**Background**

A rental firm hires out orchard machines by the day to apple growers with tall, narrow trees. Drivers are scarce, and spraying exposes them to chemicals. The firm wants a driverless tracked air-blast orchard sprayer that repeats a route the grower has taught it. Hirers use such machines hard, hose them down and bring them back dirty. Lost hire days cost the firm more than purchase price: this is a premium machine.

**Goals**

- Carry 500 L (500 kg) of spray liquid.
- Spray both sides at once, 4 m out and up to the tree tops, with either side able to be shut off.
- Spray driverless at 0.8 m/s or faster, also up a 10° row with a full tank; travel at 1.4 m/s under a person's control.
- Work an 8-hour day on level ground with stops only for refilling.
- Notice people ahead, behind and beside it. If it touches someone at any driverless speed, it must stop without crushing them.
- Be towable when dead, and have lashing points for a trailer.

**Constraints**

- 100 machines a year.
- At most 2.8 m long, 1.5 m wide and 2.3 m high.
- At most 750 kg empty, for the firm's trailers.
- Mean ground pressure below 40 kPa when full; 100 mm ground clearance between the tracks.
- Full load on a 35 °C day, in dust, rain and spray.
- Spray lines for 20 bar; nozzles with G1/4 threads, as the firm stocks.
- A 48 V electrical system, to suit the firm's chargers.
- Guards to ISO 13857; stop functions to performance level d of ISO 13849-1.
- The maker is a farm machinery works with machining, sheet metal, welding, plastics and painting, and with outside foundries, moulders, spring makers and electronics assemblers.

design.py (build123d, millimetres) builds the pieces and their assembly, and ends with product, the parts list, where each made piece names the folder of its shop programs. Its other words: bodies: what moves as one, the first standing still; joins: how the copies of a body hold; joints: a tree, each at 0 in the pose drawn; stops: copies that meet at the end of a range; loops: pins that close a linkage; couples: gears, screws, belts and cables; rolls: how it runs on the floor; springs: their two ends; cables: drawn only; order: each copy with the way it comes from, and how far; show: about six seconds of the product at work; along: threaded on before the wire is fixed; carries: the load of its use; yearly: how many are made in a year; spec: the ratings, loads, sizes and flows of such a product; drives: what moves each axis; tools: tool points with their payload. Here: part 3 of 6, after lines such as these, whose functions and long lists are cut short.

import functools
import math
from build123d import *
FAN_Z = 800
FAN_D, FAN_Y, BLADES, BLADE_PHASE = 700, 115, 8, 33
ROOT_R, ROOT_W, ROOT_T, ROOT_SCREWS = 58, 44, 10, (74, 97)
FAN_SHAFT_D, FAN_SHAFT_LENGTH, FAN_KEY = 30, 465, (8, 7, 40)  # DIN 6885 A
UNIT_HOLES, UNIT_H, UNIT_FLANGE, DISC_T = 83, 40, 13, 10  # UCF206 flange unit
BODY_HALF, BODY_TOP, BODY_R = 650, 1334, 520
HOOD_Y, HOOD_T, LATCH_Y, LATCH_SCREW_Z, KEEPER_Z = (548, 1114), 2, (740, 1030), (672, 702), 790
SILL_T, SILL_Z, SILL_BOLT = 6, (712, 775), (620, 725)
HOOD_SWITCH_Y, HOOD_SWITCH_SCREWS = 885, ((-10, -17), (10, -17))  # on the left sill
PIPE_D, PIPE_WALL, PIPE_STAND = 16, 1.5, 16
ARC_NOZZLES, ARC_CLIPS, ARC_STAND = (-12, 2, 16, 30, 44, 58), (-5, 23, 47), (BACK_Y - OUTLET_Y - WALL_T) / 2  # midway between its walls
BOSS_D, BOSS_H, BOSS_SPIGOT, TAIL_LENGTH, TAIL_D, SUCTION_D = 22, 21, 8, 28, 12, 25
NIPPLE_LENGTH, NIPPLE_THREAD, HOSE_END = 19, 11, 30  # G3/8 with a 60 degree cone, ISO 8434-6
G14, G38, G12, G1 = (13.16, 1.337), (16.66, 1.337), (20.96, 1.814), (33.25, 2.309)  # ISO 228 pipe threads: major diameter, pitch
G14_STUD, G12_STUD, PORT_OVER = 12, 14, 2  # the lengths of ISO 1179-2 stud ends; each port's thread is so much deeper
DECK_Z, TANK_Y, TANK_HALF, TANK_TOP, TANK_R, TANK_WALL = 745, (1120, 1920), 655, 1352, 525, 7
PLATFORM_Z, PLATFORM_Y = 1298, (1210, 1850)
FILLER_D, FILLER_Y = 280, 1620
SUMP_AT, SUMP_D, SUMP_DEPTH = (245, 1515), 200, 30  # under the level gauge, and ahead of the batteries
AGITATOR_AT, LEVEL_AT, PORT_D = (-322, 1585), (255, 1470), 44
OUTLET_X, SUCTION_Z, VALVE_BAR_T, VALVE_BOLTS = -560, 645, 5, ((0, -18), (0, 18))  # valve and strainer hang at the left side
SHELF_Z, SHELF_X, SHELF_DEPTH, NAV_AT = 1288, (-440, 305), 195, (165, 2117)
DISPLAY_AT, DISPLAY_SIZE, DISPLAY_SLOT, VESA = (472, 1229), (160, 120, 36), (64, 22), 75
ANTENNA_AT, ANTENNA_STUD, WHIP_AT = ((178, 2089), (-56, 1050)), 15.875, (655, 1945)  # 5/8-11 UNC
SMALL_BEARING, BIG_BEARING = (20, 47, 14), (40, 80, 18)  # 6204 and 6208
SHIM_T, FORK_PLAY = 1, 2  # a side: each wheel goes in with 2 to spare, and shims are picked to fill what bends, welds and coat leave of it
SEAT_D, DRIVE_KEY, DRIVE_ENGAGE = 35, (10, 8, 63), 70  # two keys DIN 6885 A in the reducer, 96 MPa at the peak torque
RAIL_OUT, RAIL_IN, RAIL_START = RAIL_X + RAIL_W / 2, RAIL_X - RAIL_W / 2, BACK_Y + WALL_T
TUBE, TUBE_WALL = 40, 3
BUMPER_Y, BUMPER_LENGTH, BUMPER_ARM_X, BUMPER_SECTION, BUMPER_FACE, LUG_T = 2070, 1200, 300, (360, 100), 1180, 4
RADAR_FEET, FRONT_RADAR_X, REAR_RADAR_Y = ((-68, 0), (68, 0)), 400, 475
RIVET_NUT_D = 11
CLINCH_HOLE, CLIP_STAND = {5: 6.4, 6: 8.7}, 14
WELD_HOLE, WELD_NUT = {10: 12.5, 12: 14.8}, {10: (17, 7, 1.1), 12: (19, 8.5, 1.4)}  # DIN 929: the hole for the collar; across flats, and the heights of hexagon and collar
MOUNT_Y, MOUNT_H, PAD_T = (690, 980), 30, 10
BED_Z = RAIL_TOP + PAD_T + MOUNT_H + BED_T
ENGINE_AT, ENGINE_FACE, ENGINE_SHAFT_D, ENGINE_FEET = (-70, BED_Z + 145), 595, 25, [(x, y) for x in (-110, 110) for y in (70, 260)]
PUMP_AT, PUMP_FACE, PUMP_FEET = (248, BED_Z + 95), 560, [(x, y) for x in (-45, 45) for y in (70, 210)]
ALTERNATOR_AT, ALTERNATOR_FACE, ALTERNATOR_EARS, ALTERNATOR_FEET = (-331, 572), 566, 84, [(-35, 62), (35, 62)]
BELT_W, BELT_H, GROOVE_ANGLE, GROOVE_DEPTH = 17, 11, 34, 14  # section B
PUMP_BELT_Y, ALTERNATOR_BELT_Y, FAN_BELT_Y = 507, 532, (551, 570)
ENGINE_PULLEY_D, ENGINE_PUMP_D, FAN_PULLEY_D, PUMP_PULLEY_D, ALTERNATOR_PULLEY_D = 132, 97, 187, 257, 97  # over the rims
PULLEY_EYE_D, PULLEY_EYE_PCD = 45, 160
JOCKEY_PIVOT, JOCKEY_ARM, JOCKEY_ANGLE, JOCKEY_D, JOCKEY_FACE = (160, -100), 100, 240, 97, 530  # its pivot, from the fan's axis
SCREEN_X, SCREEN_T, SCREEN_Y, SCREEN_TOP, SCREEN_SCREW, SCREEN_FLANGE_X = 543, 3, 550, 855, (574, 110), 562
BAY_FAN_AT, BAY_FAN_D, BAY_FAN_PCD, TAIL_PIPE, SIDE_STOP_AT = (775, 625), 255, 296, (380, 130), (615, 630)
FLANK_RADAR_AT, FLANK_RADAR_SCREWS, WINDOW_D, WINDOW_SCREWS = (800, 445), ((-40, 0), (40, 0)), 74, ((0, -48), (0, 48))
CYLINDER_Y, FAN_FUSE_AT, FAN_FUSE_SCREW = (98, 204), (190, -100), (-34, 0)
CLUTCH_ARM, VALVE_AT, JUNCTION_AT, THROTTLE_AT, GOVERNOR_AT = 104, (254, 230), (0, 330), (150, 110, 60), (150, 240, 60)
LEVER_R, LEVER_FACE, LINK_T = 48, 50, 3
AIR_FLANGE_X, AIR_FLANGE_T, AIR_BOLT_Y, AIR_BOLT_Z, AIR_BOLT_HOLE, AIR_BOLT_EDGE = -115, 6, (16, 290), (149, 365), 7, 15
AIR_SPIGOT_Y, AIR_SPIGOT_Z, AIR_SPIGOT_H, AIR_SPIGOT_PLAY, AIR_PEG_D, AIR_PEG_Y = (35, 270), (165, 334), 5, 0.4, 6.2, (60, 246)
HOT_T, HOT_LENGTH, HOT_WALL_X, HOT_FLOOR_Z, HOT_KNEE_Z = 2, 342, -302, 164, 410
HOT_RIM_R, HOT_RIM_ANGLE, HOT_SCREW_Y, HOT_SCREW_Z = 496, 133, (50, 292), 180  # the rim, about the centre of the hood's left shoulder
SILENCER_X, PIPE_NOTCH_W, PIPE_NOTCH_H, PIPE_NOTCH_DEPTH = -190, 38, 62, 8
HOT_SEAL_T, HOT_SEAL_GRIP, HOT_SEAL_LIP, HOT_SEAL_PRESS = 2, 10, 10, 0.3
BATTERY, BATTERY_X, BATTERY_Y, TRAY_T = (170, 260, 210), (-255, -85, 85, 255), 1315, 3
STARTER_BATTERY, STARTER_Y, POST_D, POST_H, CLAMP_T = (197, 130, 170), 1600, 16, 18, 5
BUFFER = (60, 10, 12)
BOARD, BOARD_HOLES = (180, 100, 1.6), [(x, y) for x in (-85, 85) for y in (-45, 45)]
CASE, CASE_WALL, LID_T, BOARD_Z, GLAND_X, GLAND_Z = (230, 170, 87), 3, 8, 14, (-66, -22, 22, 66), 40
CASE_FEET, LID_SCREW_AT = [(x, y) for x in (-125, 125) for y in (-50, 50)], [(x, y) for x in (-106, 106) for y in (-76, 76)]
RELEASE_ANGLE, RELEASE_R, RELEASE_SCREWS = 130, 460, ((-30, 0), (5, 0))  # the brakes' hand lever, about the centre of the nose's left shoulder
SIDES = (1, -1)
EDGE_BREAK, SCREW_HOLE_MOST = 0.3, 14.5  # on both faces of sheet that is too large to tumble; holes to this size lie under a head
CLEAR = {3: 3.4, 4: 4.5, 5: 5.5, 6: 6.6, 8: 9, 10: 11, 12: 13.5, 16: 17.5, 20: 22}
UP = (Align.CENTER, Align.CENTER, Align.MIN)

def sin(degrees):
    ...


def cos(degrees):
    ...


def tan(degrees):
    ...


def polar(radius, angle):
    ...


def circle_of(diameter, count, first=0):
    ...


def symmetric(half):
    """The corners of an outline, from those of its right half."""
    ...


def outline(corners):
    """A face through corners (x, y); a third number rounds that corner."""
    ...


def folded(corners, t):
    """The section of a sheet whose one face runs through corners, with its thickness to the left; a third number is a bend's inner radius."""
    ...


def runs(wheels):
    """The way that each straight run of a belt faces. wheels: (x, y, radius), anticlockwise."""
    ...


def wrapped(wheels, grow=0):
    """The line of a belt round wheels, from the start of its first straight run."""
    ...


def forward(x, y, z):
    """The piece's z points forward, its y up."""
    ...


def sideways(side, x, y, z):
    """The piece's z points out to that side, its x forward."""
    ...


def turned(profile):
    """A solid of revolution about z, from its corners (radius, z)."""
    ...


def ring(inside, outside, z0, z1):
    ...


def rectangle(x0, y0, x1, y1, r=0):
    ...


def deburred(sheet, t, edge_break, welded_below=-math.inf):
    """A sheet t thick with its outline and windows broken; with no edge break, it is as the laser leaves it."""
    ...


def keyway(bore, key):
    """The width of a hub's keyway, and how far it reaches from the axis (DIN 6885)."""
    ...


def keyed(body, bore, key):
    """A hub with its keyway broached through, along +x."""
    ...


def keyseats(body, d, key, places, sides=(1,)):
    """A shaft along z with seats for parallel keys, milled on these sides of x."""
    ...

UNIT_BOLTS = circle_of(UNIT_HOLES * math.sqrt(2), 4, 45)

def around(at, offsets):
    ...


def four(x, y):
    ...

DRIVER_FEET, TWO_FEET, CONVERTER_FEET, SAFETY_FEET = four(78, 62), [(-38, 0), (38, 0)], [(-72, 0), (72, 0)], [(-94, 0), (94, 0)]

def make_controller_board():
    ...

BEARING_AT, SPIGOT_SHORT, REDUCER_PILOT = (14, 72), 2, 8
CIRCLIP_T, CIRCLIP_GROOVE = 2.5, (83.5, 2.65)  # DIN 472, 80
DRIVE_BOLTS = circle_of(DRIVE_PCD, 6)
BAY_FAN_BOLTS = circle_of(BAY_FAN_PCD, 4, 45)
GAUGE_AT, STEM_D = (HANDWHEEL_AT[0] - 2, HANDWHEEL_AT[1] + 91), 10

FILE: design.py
SHOULDER_AT = (BODY_R - BODY_HALF - ENGINE_AT[0], BODY_TOP - BODY_R - ENGINE_AT[1])

HOT_WALL_LINE = [*around(SHOULDER_AT, [polar(HOT_RIM_R, HOT_RIM_ANGLE)]), (HOT_WALL_X, HOT_KNEE_Z, HOT_T)]
FLOOR_BOLTS, DUCT_BOLTS = ([(y, z) for y in AIR_BOLT_Y] for z in AIR_BOLT_Z)
AIR_BOLTS, AIR_PEGS = FLOOR_BOLTS + DUCT_BOLTS, [(y, AIR_BOLT_Z[0]) for y in AIR_PEG_Y]


def make_hot_air_duct(edge_break=EDGE_BREAK):
    """Leads the engine's cooling air from the fins round the silencer and up to the hood's slots. It is lowered over the silencer onto the outlet's spigot; its cheeks follow the hood."""
    root, rear, front = AIR_FLANGE_X - 2 * HOT_T, AIR_SPIGOT_Y[0] - AIR_SPIGOT_PLAY, AIR_SPIGOT_Y[1] + AIR_SPIGOT_PLAY
    top = SHOULDER_AT[1] + math.sqrt(HOT_RIM_R ** 2 - (root - SHOULDER_AT[0]) ** 2)
    with BuildPart() as part:
        with BuildSketch(Plane.XY.offset(HOT_FLOOR_Z)):
            add(folded([(root, 0), (AIR_FLANGE_X, 0, HOT_T), (AIR_FLANGE_X, HOT_LENGTH, HOT_T), (root, HOT_LENGTH)], HOT_T))
        extrude(amount=top - HOT_FLOOR_Z)
        with BuildSketch(Plane.XZ.offset(-HOT_T), Plane.XZ.offset(-HOT_LENGTH)):
            add(outline([*HOT_WALL_LINE, (HOT_WALL_X, HOT_FLOOR_Z, 2 * HOT_T), (root, HOT_FLOOR_Z), (root, top), (HOT_WALL_LINE[0][0], top)]))
            with Locations(SHOULDER_AT):
                Circle(HOT_RIM_R, mode=Mode.INTERSECT)
        extrude(amount=HOT_T)
        with BuildSketch(Plane.YZ.offset(AIR_FLANGE_X)):
            add(outline([(rear - 4, HOT_FLOOR_Z), (front + 4, HOT_FLOOR_Z), (front, HOT_FLOOR_Z + 8), (front, AIR_SPIGOT_Z[1], 2), (rear, AIR_SPIGOT_Z[1], 2), (rear, HOT_FLOOR_Z + 8)]))
        extrude(amount=-HOT_T, mode=Mode.SUBTRACT)
        with BuildSketch(Plane.XZ.offset(-HOT_LENGTH)):
            with Locations((SILENCER_X, HOT_FLOOR_Z)):
                SlotOverall(2 * PIPE_NOTCH_H, PIPE_NOTCH_W, rotation=90)
        extrude(amount=HOT_T, mode=Mode.SUBTRACT)
        with Locations(*[sideways(1, AIR_FLANGE_X, y, z) for y, z in DUCT_BOLTS]):
            Hole(CLINCH_HOLE[6] / 2, 2 * HOT_T)
    return deburred(part.part, HOT_T, edge_break)


def make_hot_air_wall(edge_break=EDGE_BREAK):
    """Welded between the duct's cheeks; it leans out above the left brace."""
    with BuildPart() as part:
        with BuildSketch(Plane.XZ.offset(HOT_T - HOT_LENGTH)):
            add(folded([*HOT_WALL_LINE, (HOT_WALL_X, HOT_FLOOR_Z + 2 * HOT_T)], HOT_T))
        extrude(amount=HOT_LENGTH - 2 * HOT_T)
        with Locations(*[sideways(1, HOT_WALL_X, y, HOT_SCREW_Z) for y in HOT_SCREW_Y]):
            Hole(CLINCH_HOLE[6] / 2, 2 * HOT_T)
    return deburred(part.part, HOT_T, edge_break)


def make_hot_air_floor(edge_break=EDGE_BREAK):
    """Shuts the duct under the silencer, and stays on the engine when the duct is lifted off to clear chaff. Rain drains by the notch at the exhaust pipe."""
    with BuildPart() as part:
        with BuildSketch(Plane.XZ.offset(-HOT_LENGTH)):
            add(folded([(AIR_FLANGE_X, AIR_BOLT_Z[0] - AIR_BOLT_EDGE), (AIR_FLANGE_X, HOT_FLOOR_Z, HOT_T), (HOT_WALL_X, HOT_FLOOR_Z, HOT_T), (HOT_WALL_X, HOT_SCREW_Z + AIR_BOLT_EDGE)], HOT_T))
        extrude(amount=HOT_LENGTH)
        with BuildSketch(Plane.XY.offset(HOT_FLOOR_Z)):
            with Locations((SILENCER_X, HOT_LENGTH)):
                RectangleRounded(PIPE_NOTCH_W, 2 * PIPE_NOTCH_DEPTH, 6)
        extrude(amount=-HOT_T, mode=Mode.SUBTRACT)
        with Locations(*[sideways(1, AIR_FLANGE_X, y, z) for y, z in FLOOR_BOLTS]):
            Hole(CLINCH_HOLE[6] / 2, 2 * HOT_T)
        with Locations(*[sideways(1, AIR_FLANGE_X, y, z) for y, z in AIR_PEGS], *[sideways(1, HOT_WALL_X, y, HOT_SCREW_Z) for y in HOT_SCREW_Y]):
            Hole(AIR_BOLT_HOLE / 2, 2 * HOT_T)
    return deburred(part.part, HOT_T, edge_break)


def make_throttle_link():
    span = GOVERNOR_AT[1] - THROTTLE_AT[1]
    with BuildPart() as part:
        with BuildSketch():
            SlotCenterPoint((span / 2, 0), (span, 0), 16)
            with Locations((0, 0), (span, 0)):
                Circle(3.1, mode=Mode.SUBTRACT)
        extrude(amount=LINK_T)
    return part.part


def v_groove(d, z):
    """The corners of a section B groove, toward +z."""
    floor = BELT_W / 2 - GROOVE_DEPTH * tan(GROOVE_ANGLE / 2)
    return [(d / 2, z - BELT_W / 2), (d / 2 - GROOVE_DEPTH, z - floor), (d / 2 - GROOVE_DEPTH, z + floor), (d / 2, z + BELT_W / 2)]


PULLEY_Y = (PUMP_BELT_Y - 12, FAN_BELT_Y[1] + 12)
PULLEY_GROOVES = [(ENGINE_PUMP_D, PUMP_BELT_Y - PULLEY_Y[0]), *[(ENGINE_PULLEY_D, y - PULLEY_Y[0]) for y in (ALTERNATOR_BELT_Y, *FAN_BELT_Y)]]


def make_engine_pulley():
    """One groove for the pump, one for the alternator and two for the fan; z points to the engine."""
    length, bore, step = PULLEY_Y[1] - PULLEY_Y[0], ENGINE_SHAFT_D / 2, PULLEY_GROOVES[1][1] - 12
    grooves = [v_groove(d, z) for d, z in PULLEY_GROOVES]
    return keyed(turned([(bore, 1), (bore + 1, 0), (ENGINE_PUMP_D / 2, 0), *grooves[0], (ENGINE_PUMP_D / 2, step), (ENGINE_PULLEY_D / 2, step), *grooves[1], *grooves[2], *grooves[3],
                         (ENGINE_PULLEY_D / 2, length), (bore + 1, length), (bore, length - 1)]), ENGINE_SHAFT_D, FAN_KEY)


# ================================================================ standard parts
HEXAGON = {6: (10, 4, 5.2), 8: (13, 5.3, 6.8), 10: (16, 6.4, 8.4), 12: (18, 7.5, 10.8), 20: (30, 12.5, 18)}  # across flats, head, nut
BUTTON = {4: (7.6, 2.2, 2.5), 5: (9.5, 2.75, 3), 6: (10.5, 3.3, 4), 8: (14, 4.4, 5), 10: (17.5, 5.5, 6)}  # head, height, key
WASHER_M6, WASHER_M10, LOCK_WASHER_T = 1.6, 2, 2
SOCKET = {3: (5.5, 3, 2.5), 4: (7, 4, 3), 5: (8.5, 5, 4), 8: (13, 8, 6)}


def block(x0, x1, y0, y1, z0, z1, r=0):
    """A box between these bounds, its upright edges rounded."""
    with BuildPart() as part:
        with BuildSketch(Plane.XY.offset(z0)):
            add(outline(rectangle(x0, y0, x1, y1, r)))
        extrude(amount=z1 - z0)
    return part.part


def peg(d, start, end):
    """A cylinder from one point to another."""
    way = Vector(end) - Vector(start)
    return Solid.make_cylinder(d / 2, way.length, Plane(origin=start, z_dir=way))


def hexagon(flats, z0, z1):
    with BuildPart() as part:
        with BuildSketch(Plane.XY.offset(z0)):
            RegularPolygon(flats / 2, 6, major_radius=False)
        extrude(amount=z1 - z0)
    return part.part


def unit(solids, less=()):
    """The outside of a bought part: these solids, less those."""
    with BuildPart() as part:
        for solid in solids:
            add(solid)
        for solid in less:
            add(solid, mode=Mode.SUBTRACT)
    return part.part


def upright(d, points, z0, z1):
    return [peg(d, (x, y, z0), (x, y, z1)) for x, y in points]


def shank(d, length):
    return [(0, -length), (d / 2 - 0.6, -length), (d / 2, 0.6 - length), (d / 2, 0)]


@functools.cache
def make_bolt(d, length):
    return unit([turned([*shank(d, length), (0, 0)]), hexagon(HEXAGON[d][0], 0, HEXAGON[d][1])])


@functools.cache
def make_screw(d, length):
    head, high, key = BUTTON[d]
    return unit([turned([*shank(d, length), (head / 2, 0), (head / 2, 0.15 * high), (0.4 * head, 0.68 * high, 0.2 * d), (0.22 * head, high), (0, high)])], [hexagon(key, 0.4 * high, high)])


@functools.cache
def make_cap_screw(d, length):
    head, high, key = SOCKET[d]
    return unit([turned([*shank(d, length), (head / 2, 0), (head / 2, high), (0, high)])], [hexagon(key, 0.45 * high, high)])


def make_set_screw():
    return unit([turned([*shank(6, 8), (0, 0)])], [hexagon(3, -3, 0)])


def nut(d, flats, high):
    return unit([hexagon(flats, 0, high)], [peg(d, (0, 0, 0), (0, 0, high))])


@functools.cache
def make_nut(d):
    return nut(d, HEXAGON[d][0], HEXAGON[d][2])


@functools.cache
def make_lock_nut(d):
    flats, _, high = HEXAGON[d]
    return unit([nut(d, flats, high), turned([(d / 2, high), (0.47 * flats, high), (0.4 * flats, high + 0.3 * d), (d / 2, high + 0.3 * d)])])


def make_weld_nut(d):
    """Its collar centres it in the hole."""
    flats, high, collar = WELD_NUT[d]
    return unit([nut(d, flats, high), ring(d, WELD_HOLE[d] - 0.1, -collar, 0)])


def make_shim():
    return ring(13, 30, 0, SHIM_T)


def make_rivet_nut():
    return ring(8, RIVET_NUT_D, -16, 0)


def make_washer():
    return ring(6.4, 12, 0, WASHER_M6)


def make_slot_washer():
    return ring(10.5, 20, 0, WASHER_M10)


def make_lock_washer(d):
    return ring(*{10: (10.7, 16.6), 12: (13, 19.5)}[d], 0, LOCK_WASHER_T)


def make_antenna_nut():
    return nut(ANTENNA_STUD, 24, 8)


def make_panel_nut():
    return nut(22, 27, 5)


def make_clinch_nut(d):
    r, high = {5: (4.35, 2), 6: (5.5, 4)}[d]
    return turned([(d / 2, -0.9), (CLINCH_HOLE[d] / 2, -0.9), (CLINCH_HOLE[d] / 2, 0), (r, 0), (r, high), (d / 2, high)])


ROD_OVER = 16
CLAMP_ROD, STARTER_ROD = (size[2] + TRAY_T + CLAMP_T + 2 * ROD_OVER for size in (BATTERY, STARTER_BATTERY))


def make_threaded_rod(d, length):
    return turned([*shank(d, length), (0, 0)])


def make_cable_clip():
    """A steel tab, bent shut over the cables that run along its y; it stands on z = 0."""
    at = lambda y: (0, y, CLIP_STAND)
    return unit([peg(2 * CLIP_STAND - 1, at(-5), at(5)), block(-7, 7, -5, 5, 0, 4)], [peg(2 * CLIP_STAND - 4, at(-5), at(5)), block(-0.5, 0.5, -5, 5, CLIP_STAND, 2 * CLIP_STAND)])


@functools.cache
def make_key(key):
    with BuildPart() as part:
        with BuildSketch():
            SlotOverall(key[2], key[0], rotation=90)
        extrude(amount=key[1])
    return part.part


@functools.cache
def make_inner_ring(bearing):
    bore, race, width = bearing[0] / 2, bearing[0] / 2 + 0.16 * (bearing[1] - bearing[0]), bearing[2]
    return turned([(bore, 0.6), (bore + 0.6, 0), (race, 0), (race, width), (bore + 0.6, width), (bore, width - 0.6)])


@functools.cache
def make_outer_ring(bearing):
    race, rim, width = bearing[0] / 2 + 0.16 * (bearing[1] - bearing[0]) + 0.1, bearing[1] / 2, bearing[2]
    return turned([(race, 0), (rim - 0.6, 0), (rim, 0.6), (rim, width - 0.6), (rim - 0.6, width), (race, width)])


def make_lip_seal(seal):
    """Its open side is z = 0, toward the bearing."""
    lip, rim, width = seal[0] / 2, seal[1] / 2, seal[2]
    return turned([(rim - 0.6, 0), (rim, 0.6), (rim, width), (lip, width), (lip, width - 1), (lip + 2, width - 2.5), (lip, 3), (lip, 2), (lip + 4, 2), (lip + 4, width - 2.5), (rim - 3, width - 2.5), (rim - 3, 0)])


def make_circlip():
    return unit([ring(71, CIRCLIP_GROOVE[0], -CIRCLIP_T, 0)], [block(0, 50, -9, 9, -CIRCLIP_T, 0), *upright(2.5, [polar(38, side * 19) for side in SIDES], -CIRCLIP_T, 0)])


def make_flange_unit():
    return unit([block(-54, 54, -54, 54, 0, UNIT_FLANGE, 12), turned([(0, 0), (43, 0), (40, 30, 4), (0, 30)])], upright(46, [(0, 0)], 0, 30) + upright(12, UNIT_BOLTS, 0, 30))


SET_SCREW_AT = 35


def make_flange_unit_ring():
    return unit([ring(FAN_SHAFT_D, 45.8, 2, UNIT_H)], [peg(6, (0, 0, SET_SCREW_AT), (0, 30, SET_SCREW_AT))])


def make_tube_cap():
    inside = TUBE / 2 - TUBE_WALL
    return unit([block(-TUBE / 2, TUBE / 2, -TUBE / 2, TUBE / 2, 0, 4, 6), block(-inside, inside, -inside, inside, -12, 0, TUBE_WALL)], [block(3 - inside, inside - 3, 3 - inside, inside - 3, -12, 0)])


def make_rubber_mount():
    return unit(upright(40, [(0, 0)], 0, MOUNT_H) + upright(10, [(0, 0)], -18, MOUNT_H + 18))


def make_latch():
    """y = 0 is the ledge that the hood stands on."""
    low = LATCH_SCREW_Z[0] - DECK_Z - 12
    return unit([block(-16, 16, low, 0, 0, 3, 3), block(-16, 16, -26, 0, 3, 13), *[block(x - 2, x + 2, low - 8, -10, 5, 18) for x in (-14, 14)], block(-16, 16, low - 12, low - 2, 5, 18),
                 *[peg(4, (x, -5, 9), (x, 33, 9)) for x in (-13, 13)], block(-16, 16, 30, 35, 6.5, 11.5)], upright(CLEAR[6], [(0, z - DECK_Z) for z in LATCH_SCREW_Z], 0, 3))


def make_latch_keeper():
    return unit([block(-10, 10, 20, 56, HOOD_T, HOOD_T + 2, 3), block(-9, 9, 25, 30, HOOD_T + 2, 13)], upright(CLEAR[5], [(0, KEEPER_Z - DECK_Z)], 0, 5))


# ================================================================ bought drives
REDUCER_LENGTH, MOTOR_LENGTH, BRAKE_LENGTH, ENCODER_LENGTH, MOTOR_BOLTS = 130, 210, 43, 20, circle_of(186, 4, 45)
MOTOR_END = -MOTOR_LENGTH - BRAKE_LENGTH - ENCODER_LENGTH
BRAKE_EYE, BRAKE_PORT, BRAKE_TILT = (140, 0, -MOTOR_LENGTH - 24), (76, -MOTOR_LENGTH - 35), 30  # the lever leans forward from upright


def key_room(bore, key, z0, z1):
    return block(0, keyway(bore, key)[1], -key[0] / 2, key[0] / 2, z0, z1)


def make_reducer():
    """Its output face is z = 0; its pilot centres it in the housing's bore."""
    return unit([*upright(150, [(0, 0)], -REDUCER_LENGTH, 0), block(-80, 80, -80, 80, -REDUCER_LENGTH, 14 - REDUCER_LENGTH, 14), ring(68, BIG_BEARING[1] - 0.05, 0, REDUCER_PILOT)],
                [*upright(61, [(0, 0)], -75, -5), *upright(50.2, [(0, 0)], -6, 1), *upright(41, [(0, 0)], -REDUCER_LENGTH, -74), *upright(110, [(0, 0)], -REDUCER_LENGTH, 4 - REDUCER_LENGTH), *upright(10, DRIVE_BOLTS, -24, 0), *upright(CLEAR[8], MOTOR_BOLTS, -REDUCER_LENGTH, 0)])


def make_reducer_output():
    return unit([turned([(SEAT_D / 2, -74.8), (30.4, -74.8), (30.4, -5.2), (25, -5.2), (25, 2), (SEAT_D / 2 + 0.7, 2), (SEAT_D / 2, 1.3)])], [Rot(0, 0, turn) * key_room(SEAT_D, DRIVE_KEY, -DRIVE_ENGAGE, 2) for turn in (0, 180)])


def make_reducer_input():
    return unit([ring(24, 40.8, 5 - REDUCER_LENGTH, -75), *upright(SEAT_D - 0.4, [(0, 0)], -78, -72)], [key_room(24, FAN_KEY, -REDUCER_LENGTH, -78)])


def make_motor():
    """Its flange is z = 0, its terminal box toward +x."""
    fins = [Rot(0, 0, 15 * k) * block(70, 81, -2, 2, 12 - MOTOR_LENGTH, -40) for k in range(3, 22)]
    return unit([*upright(146, [(0, 0)], -MOTOR_LENGTH, 0), block(-80, 80, -80, 80, -16, 0, 14), ring(60, 109.95, 0, 3.5), block(60, 112, -42, 42, -150, -60, 6), *fins],
                [*upright(24.2, [(0, 0)], -MOTOR_LENGTH, 0), *upright(86, [(0, 0)], 30 - MOTOR_LENGTH, -30), *upright(8, MOTOR_BOLTS, -16, 0)])


def make_motor_rotor():
    return unit([*upright(24, [(0, 0)], -MOTOR_LENGTH - BRAKE_LENGTH + 4, 52), *upright(10, [(0, 0)], MOTOR_END + 4, 0), *upright(85, [(0, 0)], 32 - MOTOR_LENGTH, -32), *upright(100, [(0, 0)], -MOTOR_LENGTH - 14, -MOTOR_LENGTH - 6), block(0, 15, -4, 4, 10, 50)])


def make_motor_brake():
    """Its release lever, along +x, has no catch and springs back; a switch inside shows the driver that the brake is off. It has a cable port on each side."""
    top, (reach, _, level), (port, port_z) = -MOTOR_LENGTH, BRAKE_EYE, BRAKE_PORT
    return unit([*upright(130, [(0, 0)], top - BRAKE_LENGTH, top), peg(12, (0, -port, port_z), (0, port, port_z)), block(0, 78, -72, 72, level - 3, level + 3, 20), block(60, reach + 10, -10, 10, level - 3, level + 3, 8)],
                [*upright(102, [(0, 0)], top - 15, top - 5), *upright(26, [(0, 0)], top - BRAKE_LENGTH + 2, top), *upright(12, [(0, 0)], top - BRAKE_LENGTH, top), *upright(3, [(reach, 0)], level - 3, level + 3)])


RELEASE_PORT = (-45, 24, 14)


def make_release_lever():
    """A grip along +x, and a lever that is squeezed against it; a spring opens it, and it has no catch. Its foot is z = 0."""
    port = Vector(RELEASE_PORT)
    return unit([block(-45, 60, -16, 32, 0, 28, 6), peg(24, (50, 0, 16), (215, 0, 16)), peg(12, (50, 24, 16), (205, 60, 16)), peg(9, port, port - (10, 0, 0))], upright(6, RELEASE_SCREWS, 0, 14))


def make_motor_encoder():
    return unit([*upright(58, [(0, 0)], MOTOR_END, MOTOR_END + ENCODER_LENGTH), peg(12, (0, 0, MOTOR_END + 12), (42, 0, MOTOR_END + 12))], upright(10.5, [(0, 0)], MOTOR_END + 3, 0))


ENGINE_BASE, THROTTLE_SCREWS = BED_Z - ENGINE_AT[1], [(THROTTLE_AT[1] + y, THROTTLE_AT[2]) for y in (-38, 38)]
ENGINE_M6 = [((side * 150, y, z), (side * 135, y, z)) for side, holes in ((1, THROTTLE_SCREWS), (-1, around(FAN_FUSE_AT, [FAN_FUSE_SCREW]))) for y, z in holes]  # tapped in the crankcase's sides


def air_cowl():
    """The engine's own cowl: it leads the blower's air along the right side and across the fins, to a flange with a spigot on the left."""
    (rear, front), (low, high), mouth = AIR_SPIGOT_Y, AIR_SPIGOT_Z, AIR_FLANGE_X - AIR_SPIGOT_H
    (y0, z0), (y1, z1), back = AIR_BOLTS[0], AIR_BOLTS[-1], AIR_FLANGE_X + AIR_FLANGE_T
    outlet = lambda wall: across(0, 0, 0) * block(rear + wall, front - wall, low + wall, high - wall, mouth, -80 - wall, 3 - wall)
    return unit([block(back, 98, rear, front, 128, 268), outlet(0), block(AIR_FLANGE_X, back, y0 - 12, y1 + 12, z0 - 12, z1 + 12), block(96, 215, rear, 378, 136, 196), block(60, 148, 305, 378, 20, 196),
                 *[peg(AIR_PEG_D, (AIR_FLANGE_X, y, z), (mouth, y, z)) for y, z in AIR_PEGS]],
                [block(back + 1, 97, rear + 1, front - 1, 128, 267), outlet(1), block(97, 214, rear + 1, 377, 137, 195), block(61, 147, 306, 377, 21, 195),
                 *[peg(AIR_BOLT_HOLE, (AIR_FLANGE_X, y, z), (back, y, z)) for y, z in AIR_BOLTS]])


def make_engine():
    """The crank's axis is y, the output face y = 0; its plug and its starter lie on the right, its charging coil's plug on the left.
    The flywheel's blower draws from the open room under the tank; behind its grille it is left undrawn"""
    fins = [block(-95, 95, 38, 264, z, z + 5, 25) for z in range(150, 260, 16)]
    cylinders = [*upright(100, [(0, y) for y in CYLINDER_Y], 125, 270), *[block(-70, 70, y - 42, y + 42, 325, 365, 25) for y in CYLINDER_Y]]
    return unit([block(-150, 150, 20, 300, ENGINE_BASE, 130, 30), peg(210, (0, 0, 0), (0, 30, 0)), peg(280, (0, 290, 0), (0, 385, 0)), peg(170, (0, 380, 0), (0, 420, 0)), *cylinders, *fins, air_cowl(),
                 block(-85, 85, 46, 256, 265, 330, 20), peg(116, (-50, 325, 180), (-50, 325, 335)), peg(44, (-50, 230, 297), (-50, 325, 297)), peg(22, GOVERNOR_AT, Vector(GOVERNOR_AT) + (42, 0, 0)),
                 block(140, 172, 55, 85, -70, -40), block(-162, -140, 250, 270, -110, -90), peg(72, (182, 165, -72), (182, 300, -72)), block(140, 182, 270, 300, -100, -44), peg(40, (182, 190, -22), (182, 290, -22)), peg(10, (182, 280, -22), (182, 305, -22))],
                [peg(35.5, (0, 0, 0), (0, 320, 0)), peg(244, (0, 308, 0), (0, 347, 0)), peg(8.2, Vector(GOVERNOR_AT) + (20, 0, 0), Vector(GOVERNOR_AT) + (42, 0, 0)), *upright(10, ENGINE_FEET, ENGINE_BASE, ENGINE_BASE + 22), *[peg(6, *ends) for ends in ENGINE_M6],
                 *[forward(0, 420, 0) * ring(d, d + 14, -10, 0) for d in range(42, 160, 18)]])


def make_fuel_tank():
    return unit([block(100, 225, 40, 330, 200, 345, 30), block(85, 105, 110, 200, 275, 320), peg(60, (162, 120, 340), (162, 120, 368))])


def make_silencer():
    knee, end = (SILENCER_X, *TAIL_PIPE), (-SCREEN_X - SCREEN_T - 20 - ENGINE_AT[0], *TAIL_PIPE)
    return unit([peg(115, (SILENCER_X, 60, 285), (SILENCER_X, 330, 285)), peg(40, (-85, 150, 297), (SILENCER_X, 150, 297)), peg(30, (SILENCER_X, 280, 285), knee), peg(36, (-170, *TAIL_PIPE), (-230, *TAIL_PIPE)), peg(30, knee, end)],
                [peg(26, (-230, *TAIL_PIPE), end)])


def round_the_rim(outside, inside, low, high):
    """A band along the hot air duct's rim: from so far outside its walls' outer faces to so far inside, and between two radii of the hood's shoulder."""
    tip, knee = (Vector(corner[:2]) for corner in HOT_WALL_LINE)
    along = (tip - knee).normalized()
    with BuildPart() as part:
        for grow, mode in ((outside, Mode.ADD), (-inside, Mode.SUBTRACT)):
            foot, head = (knee + along * reach + Vector(-along.Y, along.X) * grow for reach in (0, BODY_R))
            with BuildSketch(Plane.XZ.offset(grow)):
                add(outline([(foot.X, foot.Y), (AIR_FLANGE_X + grow, foot.Y), (AIR_FLANGE_X + grow, head.Y), (head.X, head.Y)]))
            extrude(amount=-HOT_LENGTH - 2 * grow, mode=mode)
        add(forward(SHOULDER_AT[0], 0, SHOULDER_AT[1]) * ring(2 * low, 2 * high, -HOT_LENGTH, 2 * HOT_LENGTH), mode=Mode.INTERSECT)
    return part.part


def make_hot_air_seal():
    """Its steel-cored channel grips the duct's rim. Its soft lip, 28 high when free, is drawn as the hood bends it over."""
    lip = BODY_R - HOOD_T + HOT_SEAL_PRESS
    channel = round_the_rim(HOT_SEAL_T, HOT_T + HOT_SEAL_T, HOT_RIM_R - HOT_SEAL_GRIP, HOT_RIM_R + HOT_SEAL_T)
    return unit([channel, round_the_rim(0, HOT_SEAL_T, HOT_RIM_R, lip), round_the_rim(HOT_SEAL_LIP, HOT_SEAL_T, lip - HOT_SEAL_T, lip)], [make_hot_air_duct(edge_break=0), make_hot_air_wall(edge_break=0)])


def make_bay_fan():
    """Its grille lies on z = 0, where it blows out; its rotor is drawn at rest"""
    r = BAY_FAN_D / 2
    grille = [*[ring(d, d + 6, 0, 4) for d in range(104, BAY_FAN_D - 10, 22)], *[Rot(0, 0, turn) * block(-BAY_FAN_PCD / 2, BAY_FAN_PCD / 2, -5, 5, 0, 6) for turn in (45, 135)]]
    blades = [Rot(0, 0, 72 * k) * Pos(0, 0, 26) * Rot(25, 0, 0) * block(30, r - 8, -26, 26, -1, 1, 8) for k in range(5)]
    return unit([ring(BAY_FAN_D, BAY_FAN_D + 10, 0, 44), *upright(90, [(0, 0)], 0, 56), *upright(16, BAY_FAN_BOLTS, 0, 12), *grille, *blades, peg(12, (0, -r - 2, 34), (0, -r - 12, 34))], upright(6, BAY_FAN_BOLTS, 0, 12))


CRANK_KEY_AT, CRANK_END = 55, 1


def make_engine_crank():
    """z = 0 is the pulley's rear face."""
    shoulder, flywheel = PULLEY_Y[1] - PULLEY_Y[0], ENGINE_FACE - PULLEY_Y[0] + 310
    shaft = unit([peg(ENGINE_SHAFT_D - 0.02, (0, 0, CRANK_END), (0, 0, shoulder)), peg(35, (0, 0, shoulder), (0, 0, flywheel)), peg(240, (0, 0, flywheel), (0, 0, flywheel + 35))], [peg(12, (0, 0, 0), (0, 0, 28))])
    return keyseats(shaft, ENGINE_SHAFT_D, FAN_KEY, [CRANK_KEY_AT])


CLUTCH_Y = 480
CLUTCH_BORE = FAN_Y - ROOT_T / 2 + FAN_SHAFT_LENGTH - CLUTCH_Y
CLUTCH_LENGTH = FAN_BELT_Y[1] + 12 - CLUTCH_Y


def make_clutch_field():
    """Its torque arm reaches back to the plate."""
    foot = RAIL_START - CLUTCH_Y
    return unit([ring(50.4, 150, 0, 45), block(-15, 15, 66, 72, foot, 10), block(-15, 15, 66, CLUTCH_ARM + 14, foot, foot + 6), peg(12, (40, 0, 20), (88, 0, 20))], upright(CLEAR[8], [(0, CLUTCH_ARM)], foot, 0))


def make_clutch_rotor():
    r, grooves = FAN_PULLEY_D / 2, [p for y in FAN_BELT_Y for p in v_groove(FAN_PULLEY_D, y - CLUTCH_Y)]
    body = turned([(FAN_SHAFT_D / 2, 0), (25, 0), (25, 46), (75, 46), (75, 59), (r, 59), *grooves, (r, CLUTCH_LENGTH), (5.5, CLUTCH_LENGTH), (5.5, CLUTCH_BORE), (FAN_SHAFT_D / 2, CLUTCH_BORE)])
    return unit([body], [key_room(FAN_SHAFT_D, FAN_KEY, 0, CLUTCH_BORE)])


def pulley_shaft(d, belt, shaft, inside, spokes=0):
    """A unit's shaft with its pulley; z = 0 is the unit's face, belt the groove's place."""
    rim = turned([(0, belt - 12), (d / 2, belt - 12), *v_groove(d, belt), (d / 2, belt + 12), (0, belt + 12)])
    return unit([rim, peg(shaft, (0, 0, belt), (0, 0, inside))], upright(PULLEY_EYE_D, circle_of(PULLEY_EYE_PCD, spokes), belt - 12, belt + 12))


PUMP_PORT, PUMP_CLUTCH_D = (180, 135, 61), 105


def make_pump():
    """The crank's axis is y; three plungers point to +x, and the clutch's coil sits on its face."""
    base = BED_Z - PUMP_AT[1]
    barrels = [peg(46, (60, y, 0), (155, y, 0)) for y in (75, 135, 195)]
    return unit([block(-70, 70, 30, 250, base, 70, 20), peg(100, (0, 0, 0), (0, 40, 0)), *barrels, block(150, 210, 35, 235, -42, 45, 10), peg(30, (180, 230, -18), (180, 272, -18)), peg(25, (180, 255, -18), (180, 255, 40)), peg(24, (0, 140, 65), (0, 140, 88)),
                 peg(G12[0], (180, 135, 40), PUMP_PORT), peg(PUMP_CLUTCH_D, (0, -26, 0), (0, 0, 0)), peg(12, (40, -13, 0), (78, -13, 0))],
                [peg(25.4, (0, -26, 0), (0, 220, 0)), *upright(10, PUMP_FEET, base, base + 22), peg(19, (180, 50, -18), (180, 266, -18)), peg(18, (180, 255, -18), (180, 255, 40)), peg(12, PUMP_PORT, (180, 135, -18))])


def make_pump_crank():
    return unit([pulley_shaft(PUMP_PULLEY_D, PUMP_BELT_Y - PUMP_FACE, 25, 219, 5), *upright(PUMP_CLUTCH_D, [(0, 0)], PUMP_BELT_Y - PUMP_FACE + 12, -27)])


def make_alternator():
    """Its face is z = 0."""
    return unit([turned([(0, 0), (68, 0), (68, 135, 15), (0, 135)]), block(-16, 16, -ALTERNATOR_EARS - 14, ALTERNATOR_EARS + 14, 0, 18, 12), block(-25, 25, -20, 20, 130, 160, 5)],
                [*upright(17.4, [(0, 0)], 0, 120), *upright(91, [(0, 0)], 34, 91), *upright(10, [(0, side * ALTERNATOR_EARS) for side in SIDES], 0, 18)])


def make_alternator_rotor():
    return unit([pulley_shaft(ALTERNATOR_PULLEY_D, ALTERNATOR_BELT_Y - ALTERNATOR_FACE, 17, 119), *upright(90, [(0, 0)], 35, 90)])


JOCKEY_AT = around(JOCKEY_PIVOT, [polar(JOCKEY_ARM, JOCKEY_ANGLE)])[0]


def make_tensioner():
    """Its foot is z = 0, its arm along x. It is turned against its rubber spring, and clamped by its one bolt."""
    face = JOCKEY_FACE - RAIL_START
    return unit([*upright(58, [(0, 0)], 0, face), block(0, JOCKEY_ARM + 18, -18, 18, face - 8, face, 16), *upright(17, [(JOCKEY_ARM, 0)], face - 1, PULLEY_Y[1] - RAIL_START + 1),
                 *upright(24, [(JOCKEY_ARM, 0)], face - 1, FAN_BELT_Y[0] - RAIL_START - 12.2), *upright(24, [(JOCKEY_ARM, 0)], PULLEY_Y[1] - RAIL_START + 0.2, PULLEY_Y[1] - RAIL_START + 2)], upright(CLEAR[10], [(0, 0)], 0, face))


def make_tensioner_pulley():
    start, end = FAN_BELT_Y[0] - 12 - RAIL_START, PULLEY_Y[1] - RAIL_START
    return turned([(8.55, start), (JOCKEY_D / 2, start), *[p for y in FAN_BELT_Y for p in v_groove(JOCKEY_D, y - RAIL_START)], (JOCKEY_D / 2, end), (8.55, end)])


def belt(wheels):
    """A section B belt round pulleys: ((x, z), diameter), anticlockwise."""
    circles = [(*at, d / 2) for at, d in wheels]
    out, path, heel = Vector(polar(1, runs(circles)[0])), wrapped(circles), BELT_W / 2 - BELT_H * tan(GROOVE_ANGLE / 2)
    with BuildPart() as part:
        with BuildSketch(Plane(origin=Vector(circles[0][:2]) + out * circles[0][2], x_dir=(0, 0, 1), z_dir=Vector(0, 0, 1).cross(out))):
            add(outline(symmetric([(heel, -BELT_H), (BELT_W / 2, 0)])))
        sweep(path=path)
    return part.part


def make_fan_belt():
    jockey, fan = around((-ENGINE_AT[0], FAN_Z - ENGINE_AT[1]), [JOCKEY_AT, (0, 0)])
    return belt([((0, 0), ENGINE_PULLEY_D), (jockey, JOCKEY_D), (fan, FAN_PULLEY_D)])


def make_pump_belt():
    return belt([((0, 0), ENGINE_PUMP_D), ((PUMP_AT[0] - ENGINE_AT[0], PUMP_AT[1] - ENGINE_AT[1]), PUMP_PULLEY_D)])


def make_alternator_belt():
    return belt([((0, 0), ENGINE_PULLEY_D), ((ALTERNATOR_AT[0] - ENGINE_AT[0], ALTERNATOR_AT[1] - ENGINE_AT[1]), ALTERNATOR_PULLEY_D)])


def make_throttle_actuator():
    return unit([block(-46, 46, -22, 22, 0, 4, 4), block(-28, 28, -22, 22, 0, 42, 5), peg(10, (0, 0, 20), (0, -32, 20))], upright(8.2, [(0, 0)], 20, 42) + upright(CLEAR[6], [(-38, 0), (38, 0)], 0, 4))


def make_throttle_lever():
    return unit([*upright(8, [(0, 0)], 21, LEVER_FACE), block(-8, 8, -8, LEVER_R + 8, LEVER_FACE - 5, LEVER_FACE, 7)], upright(5, [(0, LEVER_R)], 0, LEVER_FACE))


def make_shoulder_screw():
    neck = LINK_T + 0.4
    return unit([turned([*shank(5, 6), (3, 0), (3, neck), (5, neck), (5, neck + 4.5), (0, neck + 4.5)])], [hexagon(3, neck + 2, neck + 4.5)])


# ================================================================ bought fittings
def make_nozzle():
    """Anti-drip body with a ceramic cone tip under its cap."""
    return unit([*upright(G14[0], [(0, 0)], -G14_STUD, 0), hexagon(19, 0, 6), turned([(0, 6), (7, 6), (7, 12), (10, 12), (10, 20), (5, 25), (0, 25)])], upright(5, [(0, 0)], -G14_STUD, 21) + upright(1.5, [(0, 0)], 0, 25))


def weld_stub():
    """The spigot and hexagon of a fitting that is welded into a pipe's end, z = 0."""
    return [*upright(PIPE_D - 2 * PIPE_WALL - 0.2, [(0, 0)], -5, 0), hexagon(19, 0, 8)]


def make_hose_tail():
    return unit([*weld_stub(), turned([(0, 0), (TAIL_D / 2, 0), (TAIL_D / 2, TAIL_LENGTH - 2), (5, TAIL_LENGTH), (0, TAIL_LENGTH)])], upright(8, [(0, 0)], -5, TAIL_LENGTH))


def make_weld_nipple():
    return unit([*weld_stub(), *upright(G38[0], [(0, 0)], 0, NIPPLE_LENGTH)], upright(8, [(0, 0)], -5, NIPPLE_LENGTH))


def make_hose_end():
    """A swivel nut and its crimped sleeve; z = 0 is the nipple's tip. Its sealing cone is drawn flat"""
    return unit([hexagon(22, 2 - NIPPLE_THREAD, 5), *upright(18, [(0, 0)], 5, HOSE_END)], [*upright(G38[0], [(0, 0)], -NIPPLE_THREAD, 0), *upright(8, [(0, 0)], 0, HOSE_END)])


def make_ferrule():
    """z = 0 is the tail's tip. It is drawn with the hose's wall inside it"""
    return ring(TAIL_D, 18, -20, 0)

def make_hose_clip():
    """z = 0 is the tail's tip. It is drawn with the hose's wall inside it"""
    return unit([ring(SUCTION_D, 34, -14, 0), peg(9, (19, -10, -7), (19, 10, -7))])


def make_pipe_cap():
    bore = PIPE_D / 2 - PIPE_WALL - 0.1
    return turned([(0, -5), (bore, -5), (bore, 0), (PIPE_D / 2, 0), (PIPE_D / 2, 5, 2), (0, 5)])


def make_pipe_clip(stand):
    """The pipe's axis is z; it stands on the wall at +y."""
    return unit([ring(PIPE_D, PIPE_D + 6, -6, 6), peg(11, (0, PIPE_D / 2 + 0.5, 0), (0, stand, 0)), block(-3, 3, -PIPE_D / 2 - 9, -PIPE_D / 2 - 1, -6, 6, 2)], [peg(5, (0, stand - 7, 0), (0, stand, 0)), peg(PIPE_D + 0.05, (0, 0, -7), (0, 0, 7))])


def make_arc_clip():
    return unit([make_pipe_clip(ARC_STAND), peg(18, (0, 22, 0), (0, ARC_STAND, 0))], [peg(5, (0, ARC_STAND - 14, 0), (0, ARC_STAND, 0))])


PORT_T = 6


def make_tank_port():
    """Spin-welded into the tank; threaded G1."""
    return turned([(G1[0] / 2, -16), (PORT_D / 2, -16), (PORT_D / 2, 0), (35, 0), (35, PORT_T - 2), (33, PORT_T), (G1[0] / 2, PORT_T)])


def port_plug():
    """The G1 stub and hexagon of a fitting that seats on z = 0."""
    return [*upright(G1[0], [(0, 0)], -18, 0), hexagon(41, 0, 10)]


ELBOW_DROP, VALVE_RISE, VALVE_LENGTH, SUCTION_TAIL = DECK_Z - SUMP_DEPTH - PORT_T - SUCTION_Z, DECK_Z - TUBE - VALVE_BAR_T - SUCTION_Z, 45, 70


def make_sump_elbow():
    at = lambda x: (x, 0, ELBOW_DROP)
    return unit([*port_plug(), *upright(36, [(0, 0)], 0, ELBOW_DROP + 18), peg(SUCTION_D, at(0), at(-SUCTION_TAIL))], [*upright(24, [(0, 0)], -18, ELBOW_DROP + 12), peg(20, at(0), at(-SUCTION_TAIL))])


def make_outlet_valve():
    """A three-way ball, fed from +x: open to the strainer along -y, shut, or open to the drain spout, which reaches out over the track."""
    knee, spout, inlet, seat = (0, 100, 0), (-105, 100, -60), (SUCTION_TAIL, 0, 0), (0, -VALVE_LENGTH, 0)
    return unit([peg(46, seat, (0, 30, 0)), peg(40, (0, 0, 0), (32, 0, 0)), peg(SUCTION_D, (0, 0, 0), inlet), block(-14, 14, -28, 28, 0, VALVE_RISE, 4), peg(16, (0, 0, 0), (-56, 0, 0)), block(-60, -52, -80, 10, -9, 9, 3),
                 peg(32, (0, 0, 0), (0, 116, 0)), peg(SUCTION_D, knee, spout)],
                [peg(22, seat, (0, 12, 0)), peg(20, (0, 0, 0), inlet), peg(G1[0], seat, (0, 20 - VALVE_LENGTH, 0)), peg(22, (0, 18, 0), (0, 112, 0)), peg(19, knee, spout), *upright(6, VALVE_BOLTS, VALVE_RISE - 14, VALVE_RISE)])


def make_suction_strainer():
    """Its bowl hangs toward -y."""
    return unit([*port_plug(), *upright(50, [(0, 0)], 5, 105), peg(80, (0, 15, 58), (0, -140, 58)), peg(94, (0, -30, 58), (0, -55, 58)), *upright(25, [(0, 0)], 100, 145)], [*upright(19, [(0, 0)], -18, 145), peg(66, (0, 0, 58), (0, -132, 58))])


AGITATOR_TIP, FILTER_TIP, VALVE_TIP, FEED_TIPS, BYPASS_TIP, SENSOR_PORT = 22, 92, 47, ((0, -60, 64), (45, -60, 64)), (35, 37, 30), (-22, -40, 30)


def make_agitator():
    """A venturi jet on the regulator's bypass."""
    return unit([*port_plug(), *upright(G38[0], [(0, 0)], 0, AGITATOR_TIP), *upright(30, [(0, 0)], -110, 0)], [*upright(8, [(0, 0)], -60, AGITATOR_TIP), *upright(22, [(0, 0)], -110, -50), peg(16, (-20, 0, -60), (20, 0, -60))])


GAUGE_D, GAUGE_H, GAUGE_TICKS, GAUGE_SWEEP = 76, 12, 11, 270


def make_level_gauge():
    """Its float rides up the stem from the sump, and turns the pointer and the sender in its head; a tick marks every 50 L. It is drawn empty"""
    reach, r, dial = PLATFORM_Z + PORT_T - (DECK_Z - SUMP_DEPTH + TANK_WALL) - 5, GAUGE_D / 2, GAUGE_H - 3
    ticks = [Rot(0, 0, GAUGE_SWEEP * (0.5 - k / (GAUGE_TICKS - 1))) * block(r - 13, r - 6, -0.5, 0.5, dial - 0.5, dial) for k in range(GAUGE_TICKS)]
    pointer = Rot(0, 0, GAUGE_SWEEP / 2) * block(-5, r - 15, -1.5, 1.5, dial, dial + 1.5)
    return unit([*upright(G1[0], [(0, 0)], -18, 0), turned([(0, 0), (r, 0), (r, GAUGE_H, 2), (r - 4, GAUGE_H), (r - 4, dial), (0, dial)]), pointer, *upright(10, [(0, 0)], -reach, 0), *upright(30, [(0, 0)], 5 - reach, 40 - reach)], ticks)


def make_regulator():
    """On a swivel nut, with air chamber, handwheel and gauge; two feed nipples point up, the bypass along +y."""
    feeds, top, port = [tip[:2] for tip in FEED_TIPS], FEED_TIPS[0][2], Vector(SENSOR_PORT)
    return unit([hexagon(27, -12, 4), *upright(22, [(0, 0)], 0, 10), block(-22, 60, -75, 25, 8, 52, 6), turned([(0, 50), (14, 50), (14, 70), (34, 85, 10), (34, 175, 28), (0, 175)]), *upright(G38[0], feeds, 50, top), peg(G38[0], (35, 20, 30), BYPASS_TIP),
                 peg(STEM_D, (55, -10, 31), (150, -10, 31)), peg(50, (142, -10, 31), (158, -10, 31)), peg(12, (48, -12, 50), (48, -12, 130)), peg(14, (40, -12, 122), (64, -12, 122)), peg(60, (62, -12, 122), (87, -12, 122))],
                [*upright(G12[0], [(0, 0)], -12, 0), *upright(12, [(0, 0)], 0, 38), block(-5, 5, -65, 0, 25, 35), block(-5, 50, -65, -55, 25, 35), *upright(8, feeds, 28, top), peg(8, (35, -60, 30), BYPASS_TIP),
                 peg(G14[0], port, port + (G14_STUD + PORT_OVER, 0, 0)), peg(4, port, port + (20, 0, 0))])


def make_gauge_window():
    return unit([block(-42, 42, -58, 58, 0, 7, 14)], upright(5, WINDOW_SCREWS, 0, 6))


def make_pressure_sensor():
    return unit([*upright(G14[0], [(0, 0)], -G14_STUD, 0), hexagon(22, 0, 8), turned([(0, 8), (10, 8), (10, 46), (6, 46), (6, 58), (0, 58)])])


VALVE_AXIS, VALVE_HALF = 28, 35


def make_section_valve():
    at = lambda y: (0, y, VALVE_AXIS)
    return unit([block(-26, 26, -VALVE_HALF, VALVE_HALF, 0, 50, 5), *upright(42, [(0, 0)], 45, 95), peg(G38[0], at(0), at(VALVE_TIP)), peg(16, (0, 0, 78), (0, 36, 78))],
                [*upright(6, [(0, -20), (0, 20)], 0, 14), peg(8, at(-VALVE_HALF), at(VALVE_TIP)), peg(G12[0], at(-VALVE_HALF), at(G12_STUD + PORT_OVER - VALVE_HALF))])


def make_line_filter():
    return turned([(4, -G12_STUD), (G12[0] / 2, -G12_STUD), (G12[0] / 2, 0), (23, 0), (23, 22), (20, 22), (20, 80, 6), (G38[0] / 2, 80), (G38[0] / 2, FILTER_TIP), (4, FILTER_TIP), (4, 72), (15, 72), (15, 8), (4, 8)])


def make_lid_ring():
    return unit([turned([(132, -6), (FILLER_D / 2 - 0.5, -6), (FILLER_D / 2 - 0.5, 0), (174, 0), (174, 5), (146, 5), (146, 20), (138, 20), (138, 6), (132, 6)]), block(153, 200, -45, 45, 0, 27, 10)])


def make_lid():
    return unit([turned([(0, 29), (146, 29), (146, 8), (151, 8), (151, 33, 5), (0, 33)]), ring(138, 147, 20, 30), *[Pos(x, 0, 0) * turned([(0, 30), (20, 30), (17, 40, 3), (0, 40)]) for x in (-70, 70)]])


def make_basket():
    return turned([(0, -200), (112, -200), (129, 6), (137.5, 6), (137.5, 9), (127, 9), (110, -198), (0, -198)])


# ================================================================ bought electrics
TERMINAL_Y, STARTER_POSTS, FUSE_STUD, FOOT_T = 95, ((-70, -42), (70, -42)), (39, 41), 6


def battery(size, posts):
    with BuildPart() as case:
        Box(*size, align=UP)
        fillet(case.edges(), 5)
    return unit([case.part, *upright(POST_D, posts, size[2] - 1, size[2] + POST_H)])


def make_battery():
    return battery(BATTERY, [(0, TERMINAL_Y), (0, -TERMINAL_Y)])


def make_starter_battery():
    return battery(STARTER_BATTERY, STARTER_POSTS)


def make_battery_buffer():
    """The battery lies against its face y = 0."""
    return block(-BUFFER[0] / 2, BUFFER[0] / 2, 0, BUFFER[1], 0, BUFFER[2])


LUG_RISE, LUG_ANGLE = 12, 30


def make_terminal_boot():
    """It is stretched over a post, whose foot is its origin, and the lug, which is cranked up toward +x."""
    way = lambda length: (length * cos(LUG_ANGLE), 0, LUG_RISE + length * sin(LUG_ANGLE))
    return unit([turned([(0, 0), (15, 0), (15, POST_H + 8, 6), (0, POST_H + 8)]), peg(17, way(4), way(32))], [*upright(POST_D - 0.5, [(0, 0)], 0, POST_H), peg(11.5, way(0), way(32))])


def make_battery_fuse():
    """Clamped on a post, whose foot is its origin; its stud lies toward +y."""
    y, z = FUSE_STUD
    return unit([*upright(28, [(0, 0)], 4, POST_H), block(-11, 11, 0, y + 13, 8, 16), block(-11, 11, y - 11, y + 11, 15, 34, 2), *upright(8, [(0, y)], 30, z + 6)], upright(POST_D, [(0, 0)], 0, POST_H))


def make_motor_driver():
    """Supply studs on top; the motor's plug below, and the signal plug above."""
    return unit([block(-90, 90, -75, 75, 0, FOOT_T, 8), block(-66, 66, -70, 70, 0, 62, 8), *upright(14, [(-30, 35), (30, 35)], 60, 72), block(-25, 25, -84, -68, 15, 50, 3), block(-25, 25, 68, 84, 20, 45, 3)], upright(CLEAR[6], DRIVER_FEET, 0, FOOT_T))


def make_contactor():
    return unit([block(-46, 46, -24, 24, 0, FOOT_T, 6), *upright(54, [(0, 0)], 0, 62), *upright(12, [(-15, 0), (15, 0)], 60, 74), block(-8, 8, 20, 36, 15, 30)], upright(CLEAR[6], TWO_FEET, 0, FOOT_T))


def make_fuse():
    return unit([block(-46, 46, -50, 50, 0, FOOT_T, 6), block(-20, 20, -48, 48, 0, 36, 4), *upright(12, [(0, -31), (0, 31)], 30, 48)], upright(CLEAR[6], TWO_FEET, 0, FOOT_T))


def make_converter():
    return unit([block(-82, 82, -45, 45, 0, FOOT_T, 6), block(-60, 60, -45, 45, 0, 36), *[block(x - 2, x + 2, -45, 45, 30, 50) for x in range(-55, 56, 11)], block(-30, 30, -56, -44, 10, 30)], upright(CLEAR[6], CONVERTER_FEET, 0, FOOT_T))


def make_case():
    x, y, wall = CASE[0] / 2, CASE[1] / 2, CASE_WALL
    shell = unit([block(-x, x, -y, y, 0, CASE[2], 8)], [block(wall - x, x - wall, 2 * wall + 2 - y, y - wall, wall, CASE[2], 5)])
    lugs = [block(fx - 11, fx + 11, fy - 10, fy + 10, 0, FOOT_T, 3) for fx, fy in CASE_FEET]  # outside the seal
    return unit([shell, *lugs, *upright(14, LID_SCREW_AT, 1, CASE[2]), *upright(8, BOARD_HOLES, 1, BOARD_Z)],
                [*upright(4, LID_SCREW_AT, CASE[2] - 14, CASE[2]), *upright(3, BOARD_HOLES, BOARD_Z - 9, BOARD_Z), *upright(CLEAR[5], CASE_FEET, 0, FOOT_T), *[peg(20, (gx, -y, GLAND_Z), (gx, 12 - y, GLAND_Z)) for gx in GLAND_X]])


def make_case_lid():
    return unit([block(-CASE[0] / 2, CASE[0] / 2, -CASE[1] / 2, CASE[1] / 2, 0, LID_T, 8)], [block(-95, 95, -72, 72, 0, LID_T - CASE_WALL, 8), *upright(CLEAR[4], LID_SCREW_AT, 0, LID_T)])


def make_navigation_lid():
    return unit([make_case_lid()], upright(16.5, [(NAV_AT[0] - ANTENNA_AT[0][0], NAV_AT[1] - ANTENNA_AT[0][1])], 0, LID_T))


@functools.cache
def make_grommet(hole, t):
    """For a wall from z = 0 to t."""
    r = hole / 2
    return turned([(r - 4, -3, 2), (r + 1.5, -3), (r + 1.5, 0), (r, 0), (r, t), (r + 4, t), (r + 4, t + 3), (r - 4, t + 3, 2)])


def make_gland():
    return unit([*upright(20, [(0, 0)], -8, 0), hexagon(24, 0, 5), turned([(0, 5), (11.5, 5), (11.5, 26, 4), (0, 26)])], upright(12.5, [(0, 0)], -8, 26))


def make_navigation_computer():
    """A carrier with the computer, two receivers, the inertial sensor and the modem."""
    return unit([make_controller_board(), block(-55, 10, -20, 42, 1, 24), *[block(18, 58, y, y + 24, 1, 12) for y in (-14, 16)], block(-55, -35, -42, -26, 1, 10), block(-28, 55, -46, -26, 1, 16)])


def make_antenna():
    with BuildPart() as part:
        add(block(-62, 62, -62, 62, 0, 24, 16))
        fillet(part.faces().sort_by(Axis.Z)[-1].edges(), 5)
        add(ring(7, ANTENNA_STUD, -16, 0))
    return part.part


def make_whip():
    return turned([*shank(8, 12), (11, 0), (11, 25), (7, 35), (7, 315, 5), (0, 315)])


def make_display():
    x, y, z = DISPLAY_SIZE[0] / 2, DISPLAY_SIZE[1] / 2, DISPLAY_SIZE[2]
    return unit([block(-x, x, -y, y, 0, z, 5), peg(12, (0, -20, 20), (x + 10, -20, 20))], [block(12 - x, x - 12, 12 - y, y - 12, z - 2, z), *upright(4, four(VESA / 2, VESA / 2), 0, 10)])


def make_stop_button():
    return turned([(0, -42), (10, -42), (10, -16), (11, -16), (11, 0), (15, 0), (15, 14), (9, 14), (9, 24), (20, 24), (20, 38, 8), (0, 38)])


def make_isolator():
    """It sits under the shelf, whose underside is z = 0."""
    return unit([*upright(54, [(0, 0)], -26, 0), *upright(22, [(0, 0)], 0, 24), block(-10, 10, -4, 4, 20, 50, 2), *[peg(10, (x, 0, -15), (x, -36, -15)) for x in (-13, 13)]])


def make_charging_socket():
    """It sits under the shelf, whose underside is z = 0."""
    return unit([*upright(40, [(0, 0)], -32, 0), *upright(22, [(0, 0)], 0, 24), *[peg(8, (x, 0, -20), (x, -26, -20)) for x in (-8, 8)]], upright(5, [(-4.5, 0), (4.5, 0)], 8, 24))


SOCKET_PITCH = 22


def socket_box(columns, feet):
    """A sealed box with two rows of M12 sockets; its trunk leaves toward -y."""
    sockets = [(SOCKET_PITCH * (k - (columns - 1) / 2), row * SOCKET_PITCH / 2) for k in range(columns) for row in SIDES]
    half = feet[1][0]
    return unit([block(-half - 10, half + 10, -28, 28, 0, FOOT_T, 6), block(12 - half, half - 12, -26, 26, 0, 34, 6), *upright(14, sockets, 30, 46), peg(18, (0, 0, 20), (0, -44, 20))], upright(CLEAR[6], feet, 0, FOOT_T))


def make_junction_box():
    return socket_box(4, CONVERTER_FEET)


def make_safety_controller():
    return unit([socket_box(7, SAFETY_FEET), block(-60, 60, 0, 76, 0, 34, 6)])


def make_stop_receiver():
    """The aerial's socket is below, the outputs' above."""
    return unit([block(-46, 46, -20, 20, 0, FOOT_T, 6), block(-28, 28, -50, 50, 0, 38, 6), peg(12, (0, -62, 20), (0, 62, 20))], upright(CLEAR[6], TWO_FEET, 0, FOOT_T))


def make_radar():
    """It stands on z = 0 and looks along +y."""
    return unit([block(-80, 80, -18, 18, 0, LUG_T, 4), block(-54, 54, -18, 18, 0, 64, 6), peg(12, (0, 0, 36), (0, -30, 36))], upright(CLEAR[8], RADAR_FEET, 0, LUG_T))


def make_flank_radar():
    """It lies on z = 0 and looks along +z; its plug passes the wall."""
    return unit([block(-55, 55, -32, 32, 0, 34, 6), *upright(12, [(0, 0)], -18, 0)], upright(6, FLANK_RADAR_SCREWS, 0, 12))


def make_beacon():
    """A sounder, with the flashing lens above it."""
    return turned([(0, -18), (11, -18), (11, 0), (28, 0), (28, 34), (25, 36), (23, 92, 12), (0, 92)])


def make_fan_fuse():
    """Its leads leave by its +x end and by its cap."""
    return unit([block(-44, 25, -11, 11, 0, 4, 4), block(-22, 25, -11, 11, 0, 28, 4)], upright(CLEAR[6], [FAN_FUSE_SCREW], 0, 4))


def make_hood_switch():
    """Screwed to the sill's inner face; its head looks over the sill at the hood, z = 0. y = 0 is the hood's edge."""
    top = SILL_Z[1] - DECK_Z
    return unit([block(-18, 18, -28, top + 28, -SILL_T - 16, -SILL_T, 3), block(-18, 18, top + 2, top + 28, -SILL_T, -1.5, 3), peg(10, (0, top, -SILL_T - 8), (0, top + 40, -SILL_T - 8))], upright(5, HOOD_SWITCH_SCREWS, -SILL_T - 10, -SILL_T))
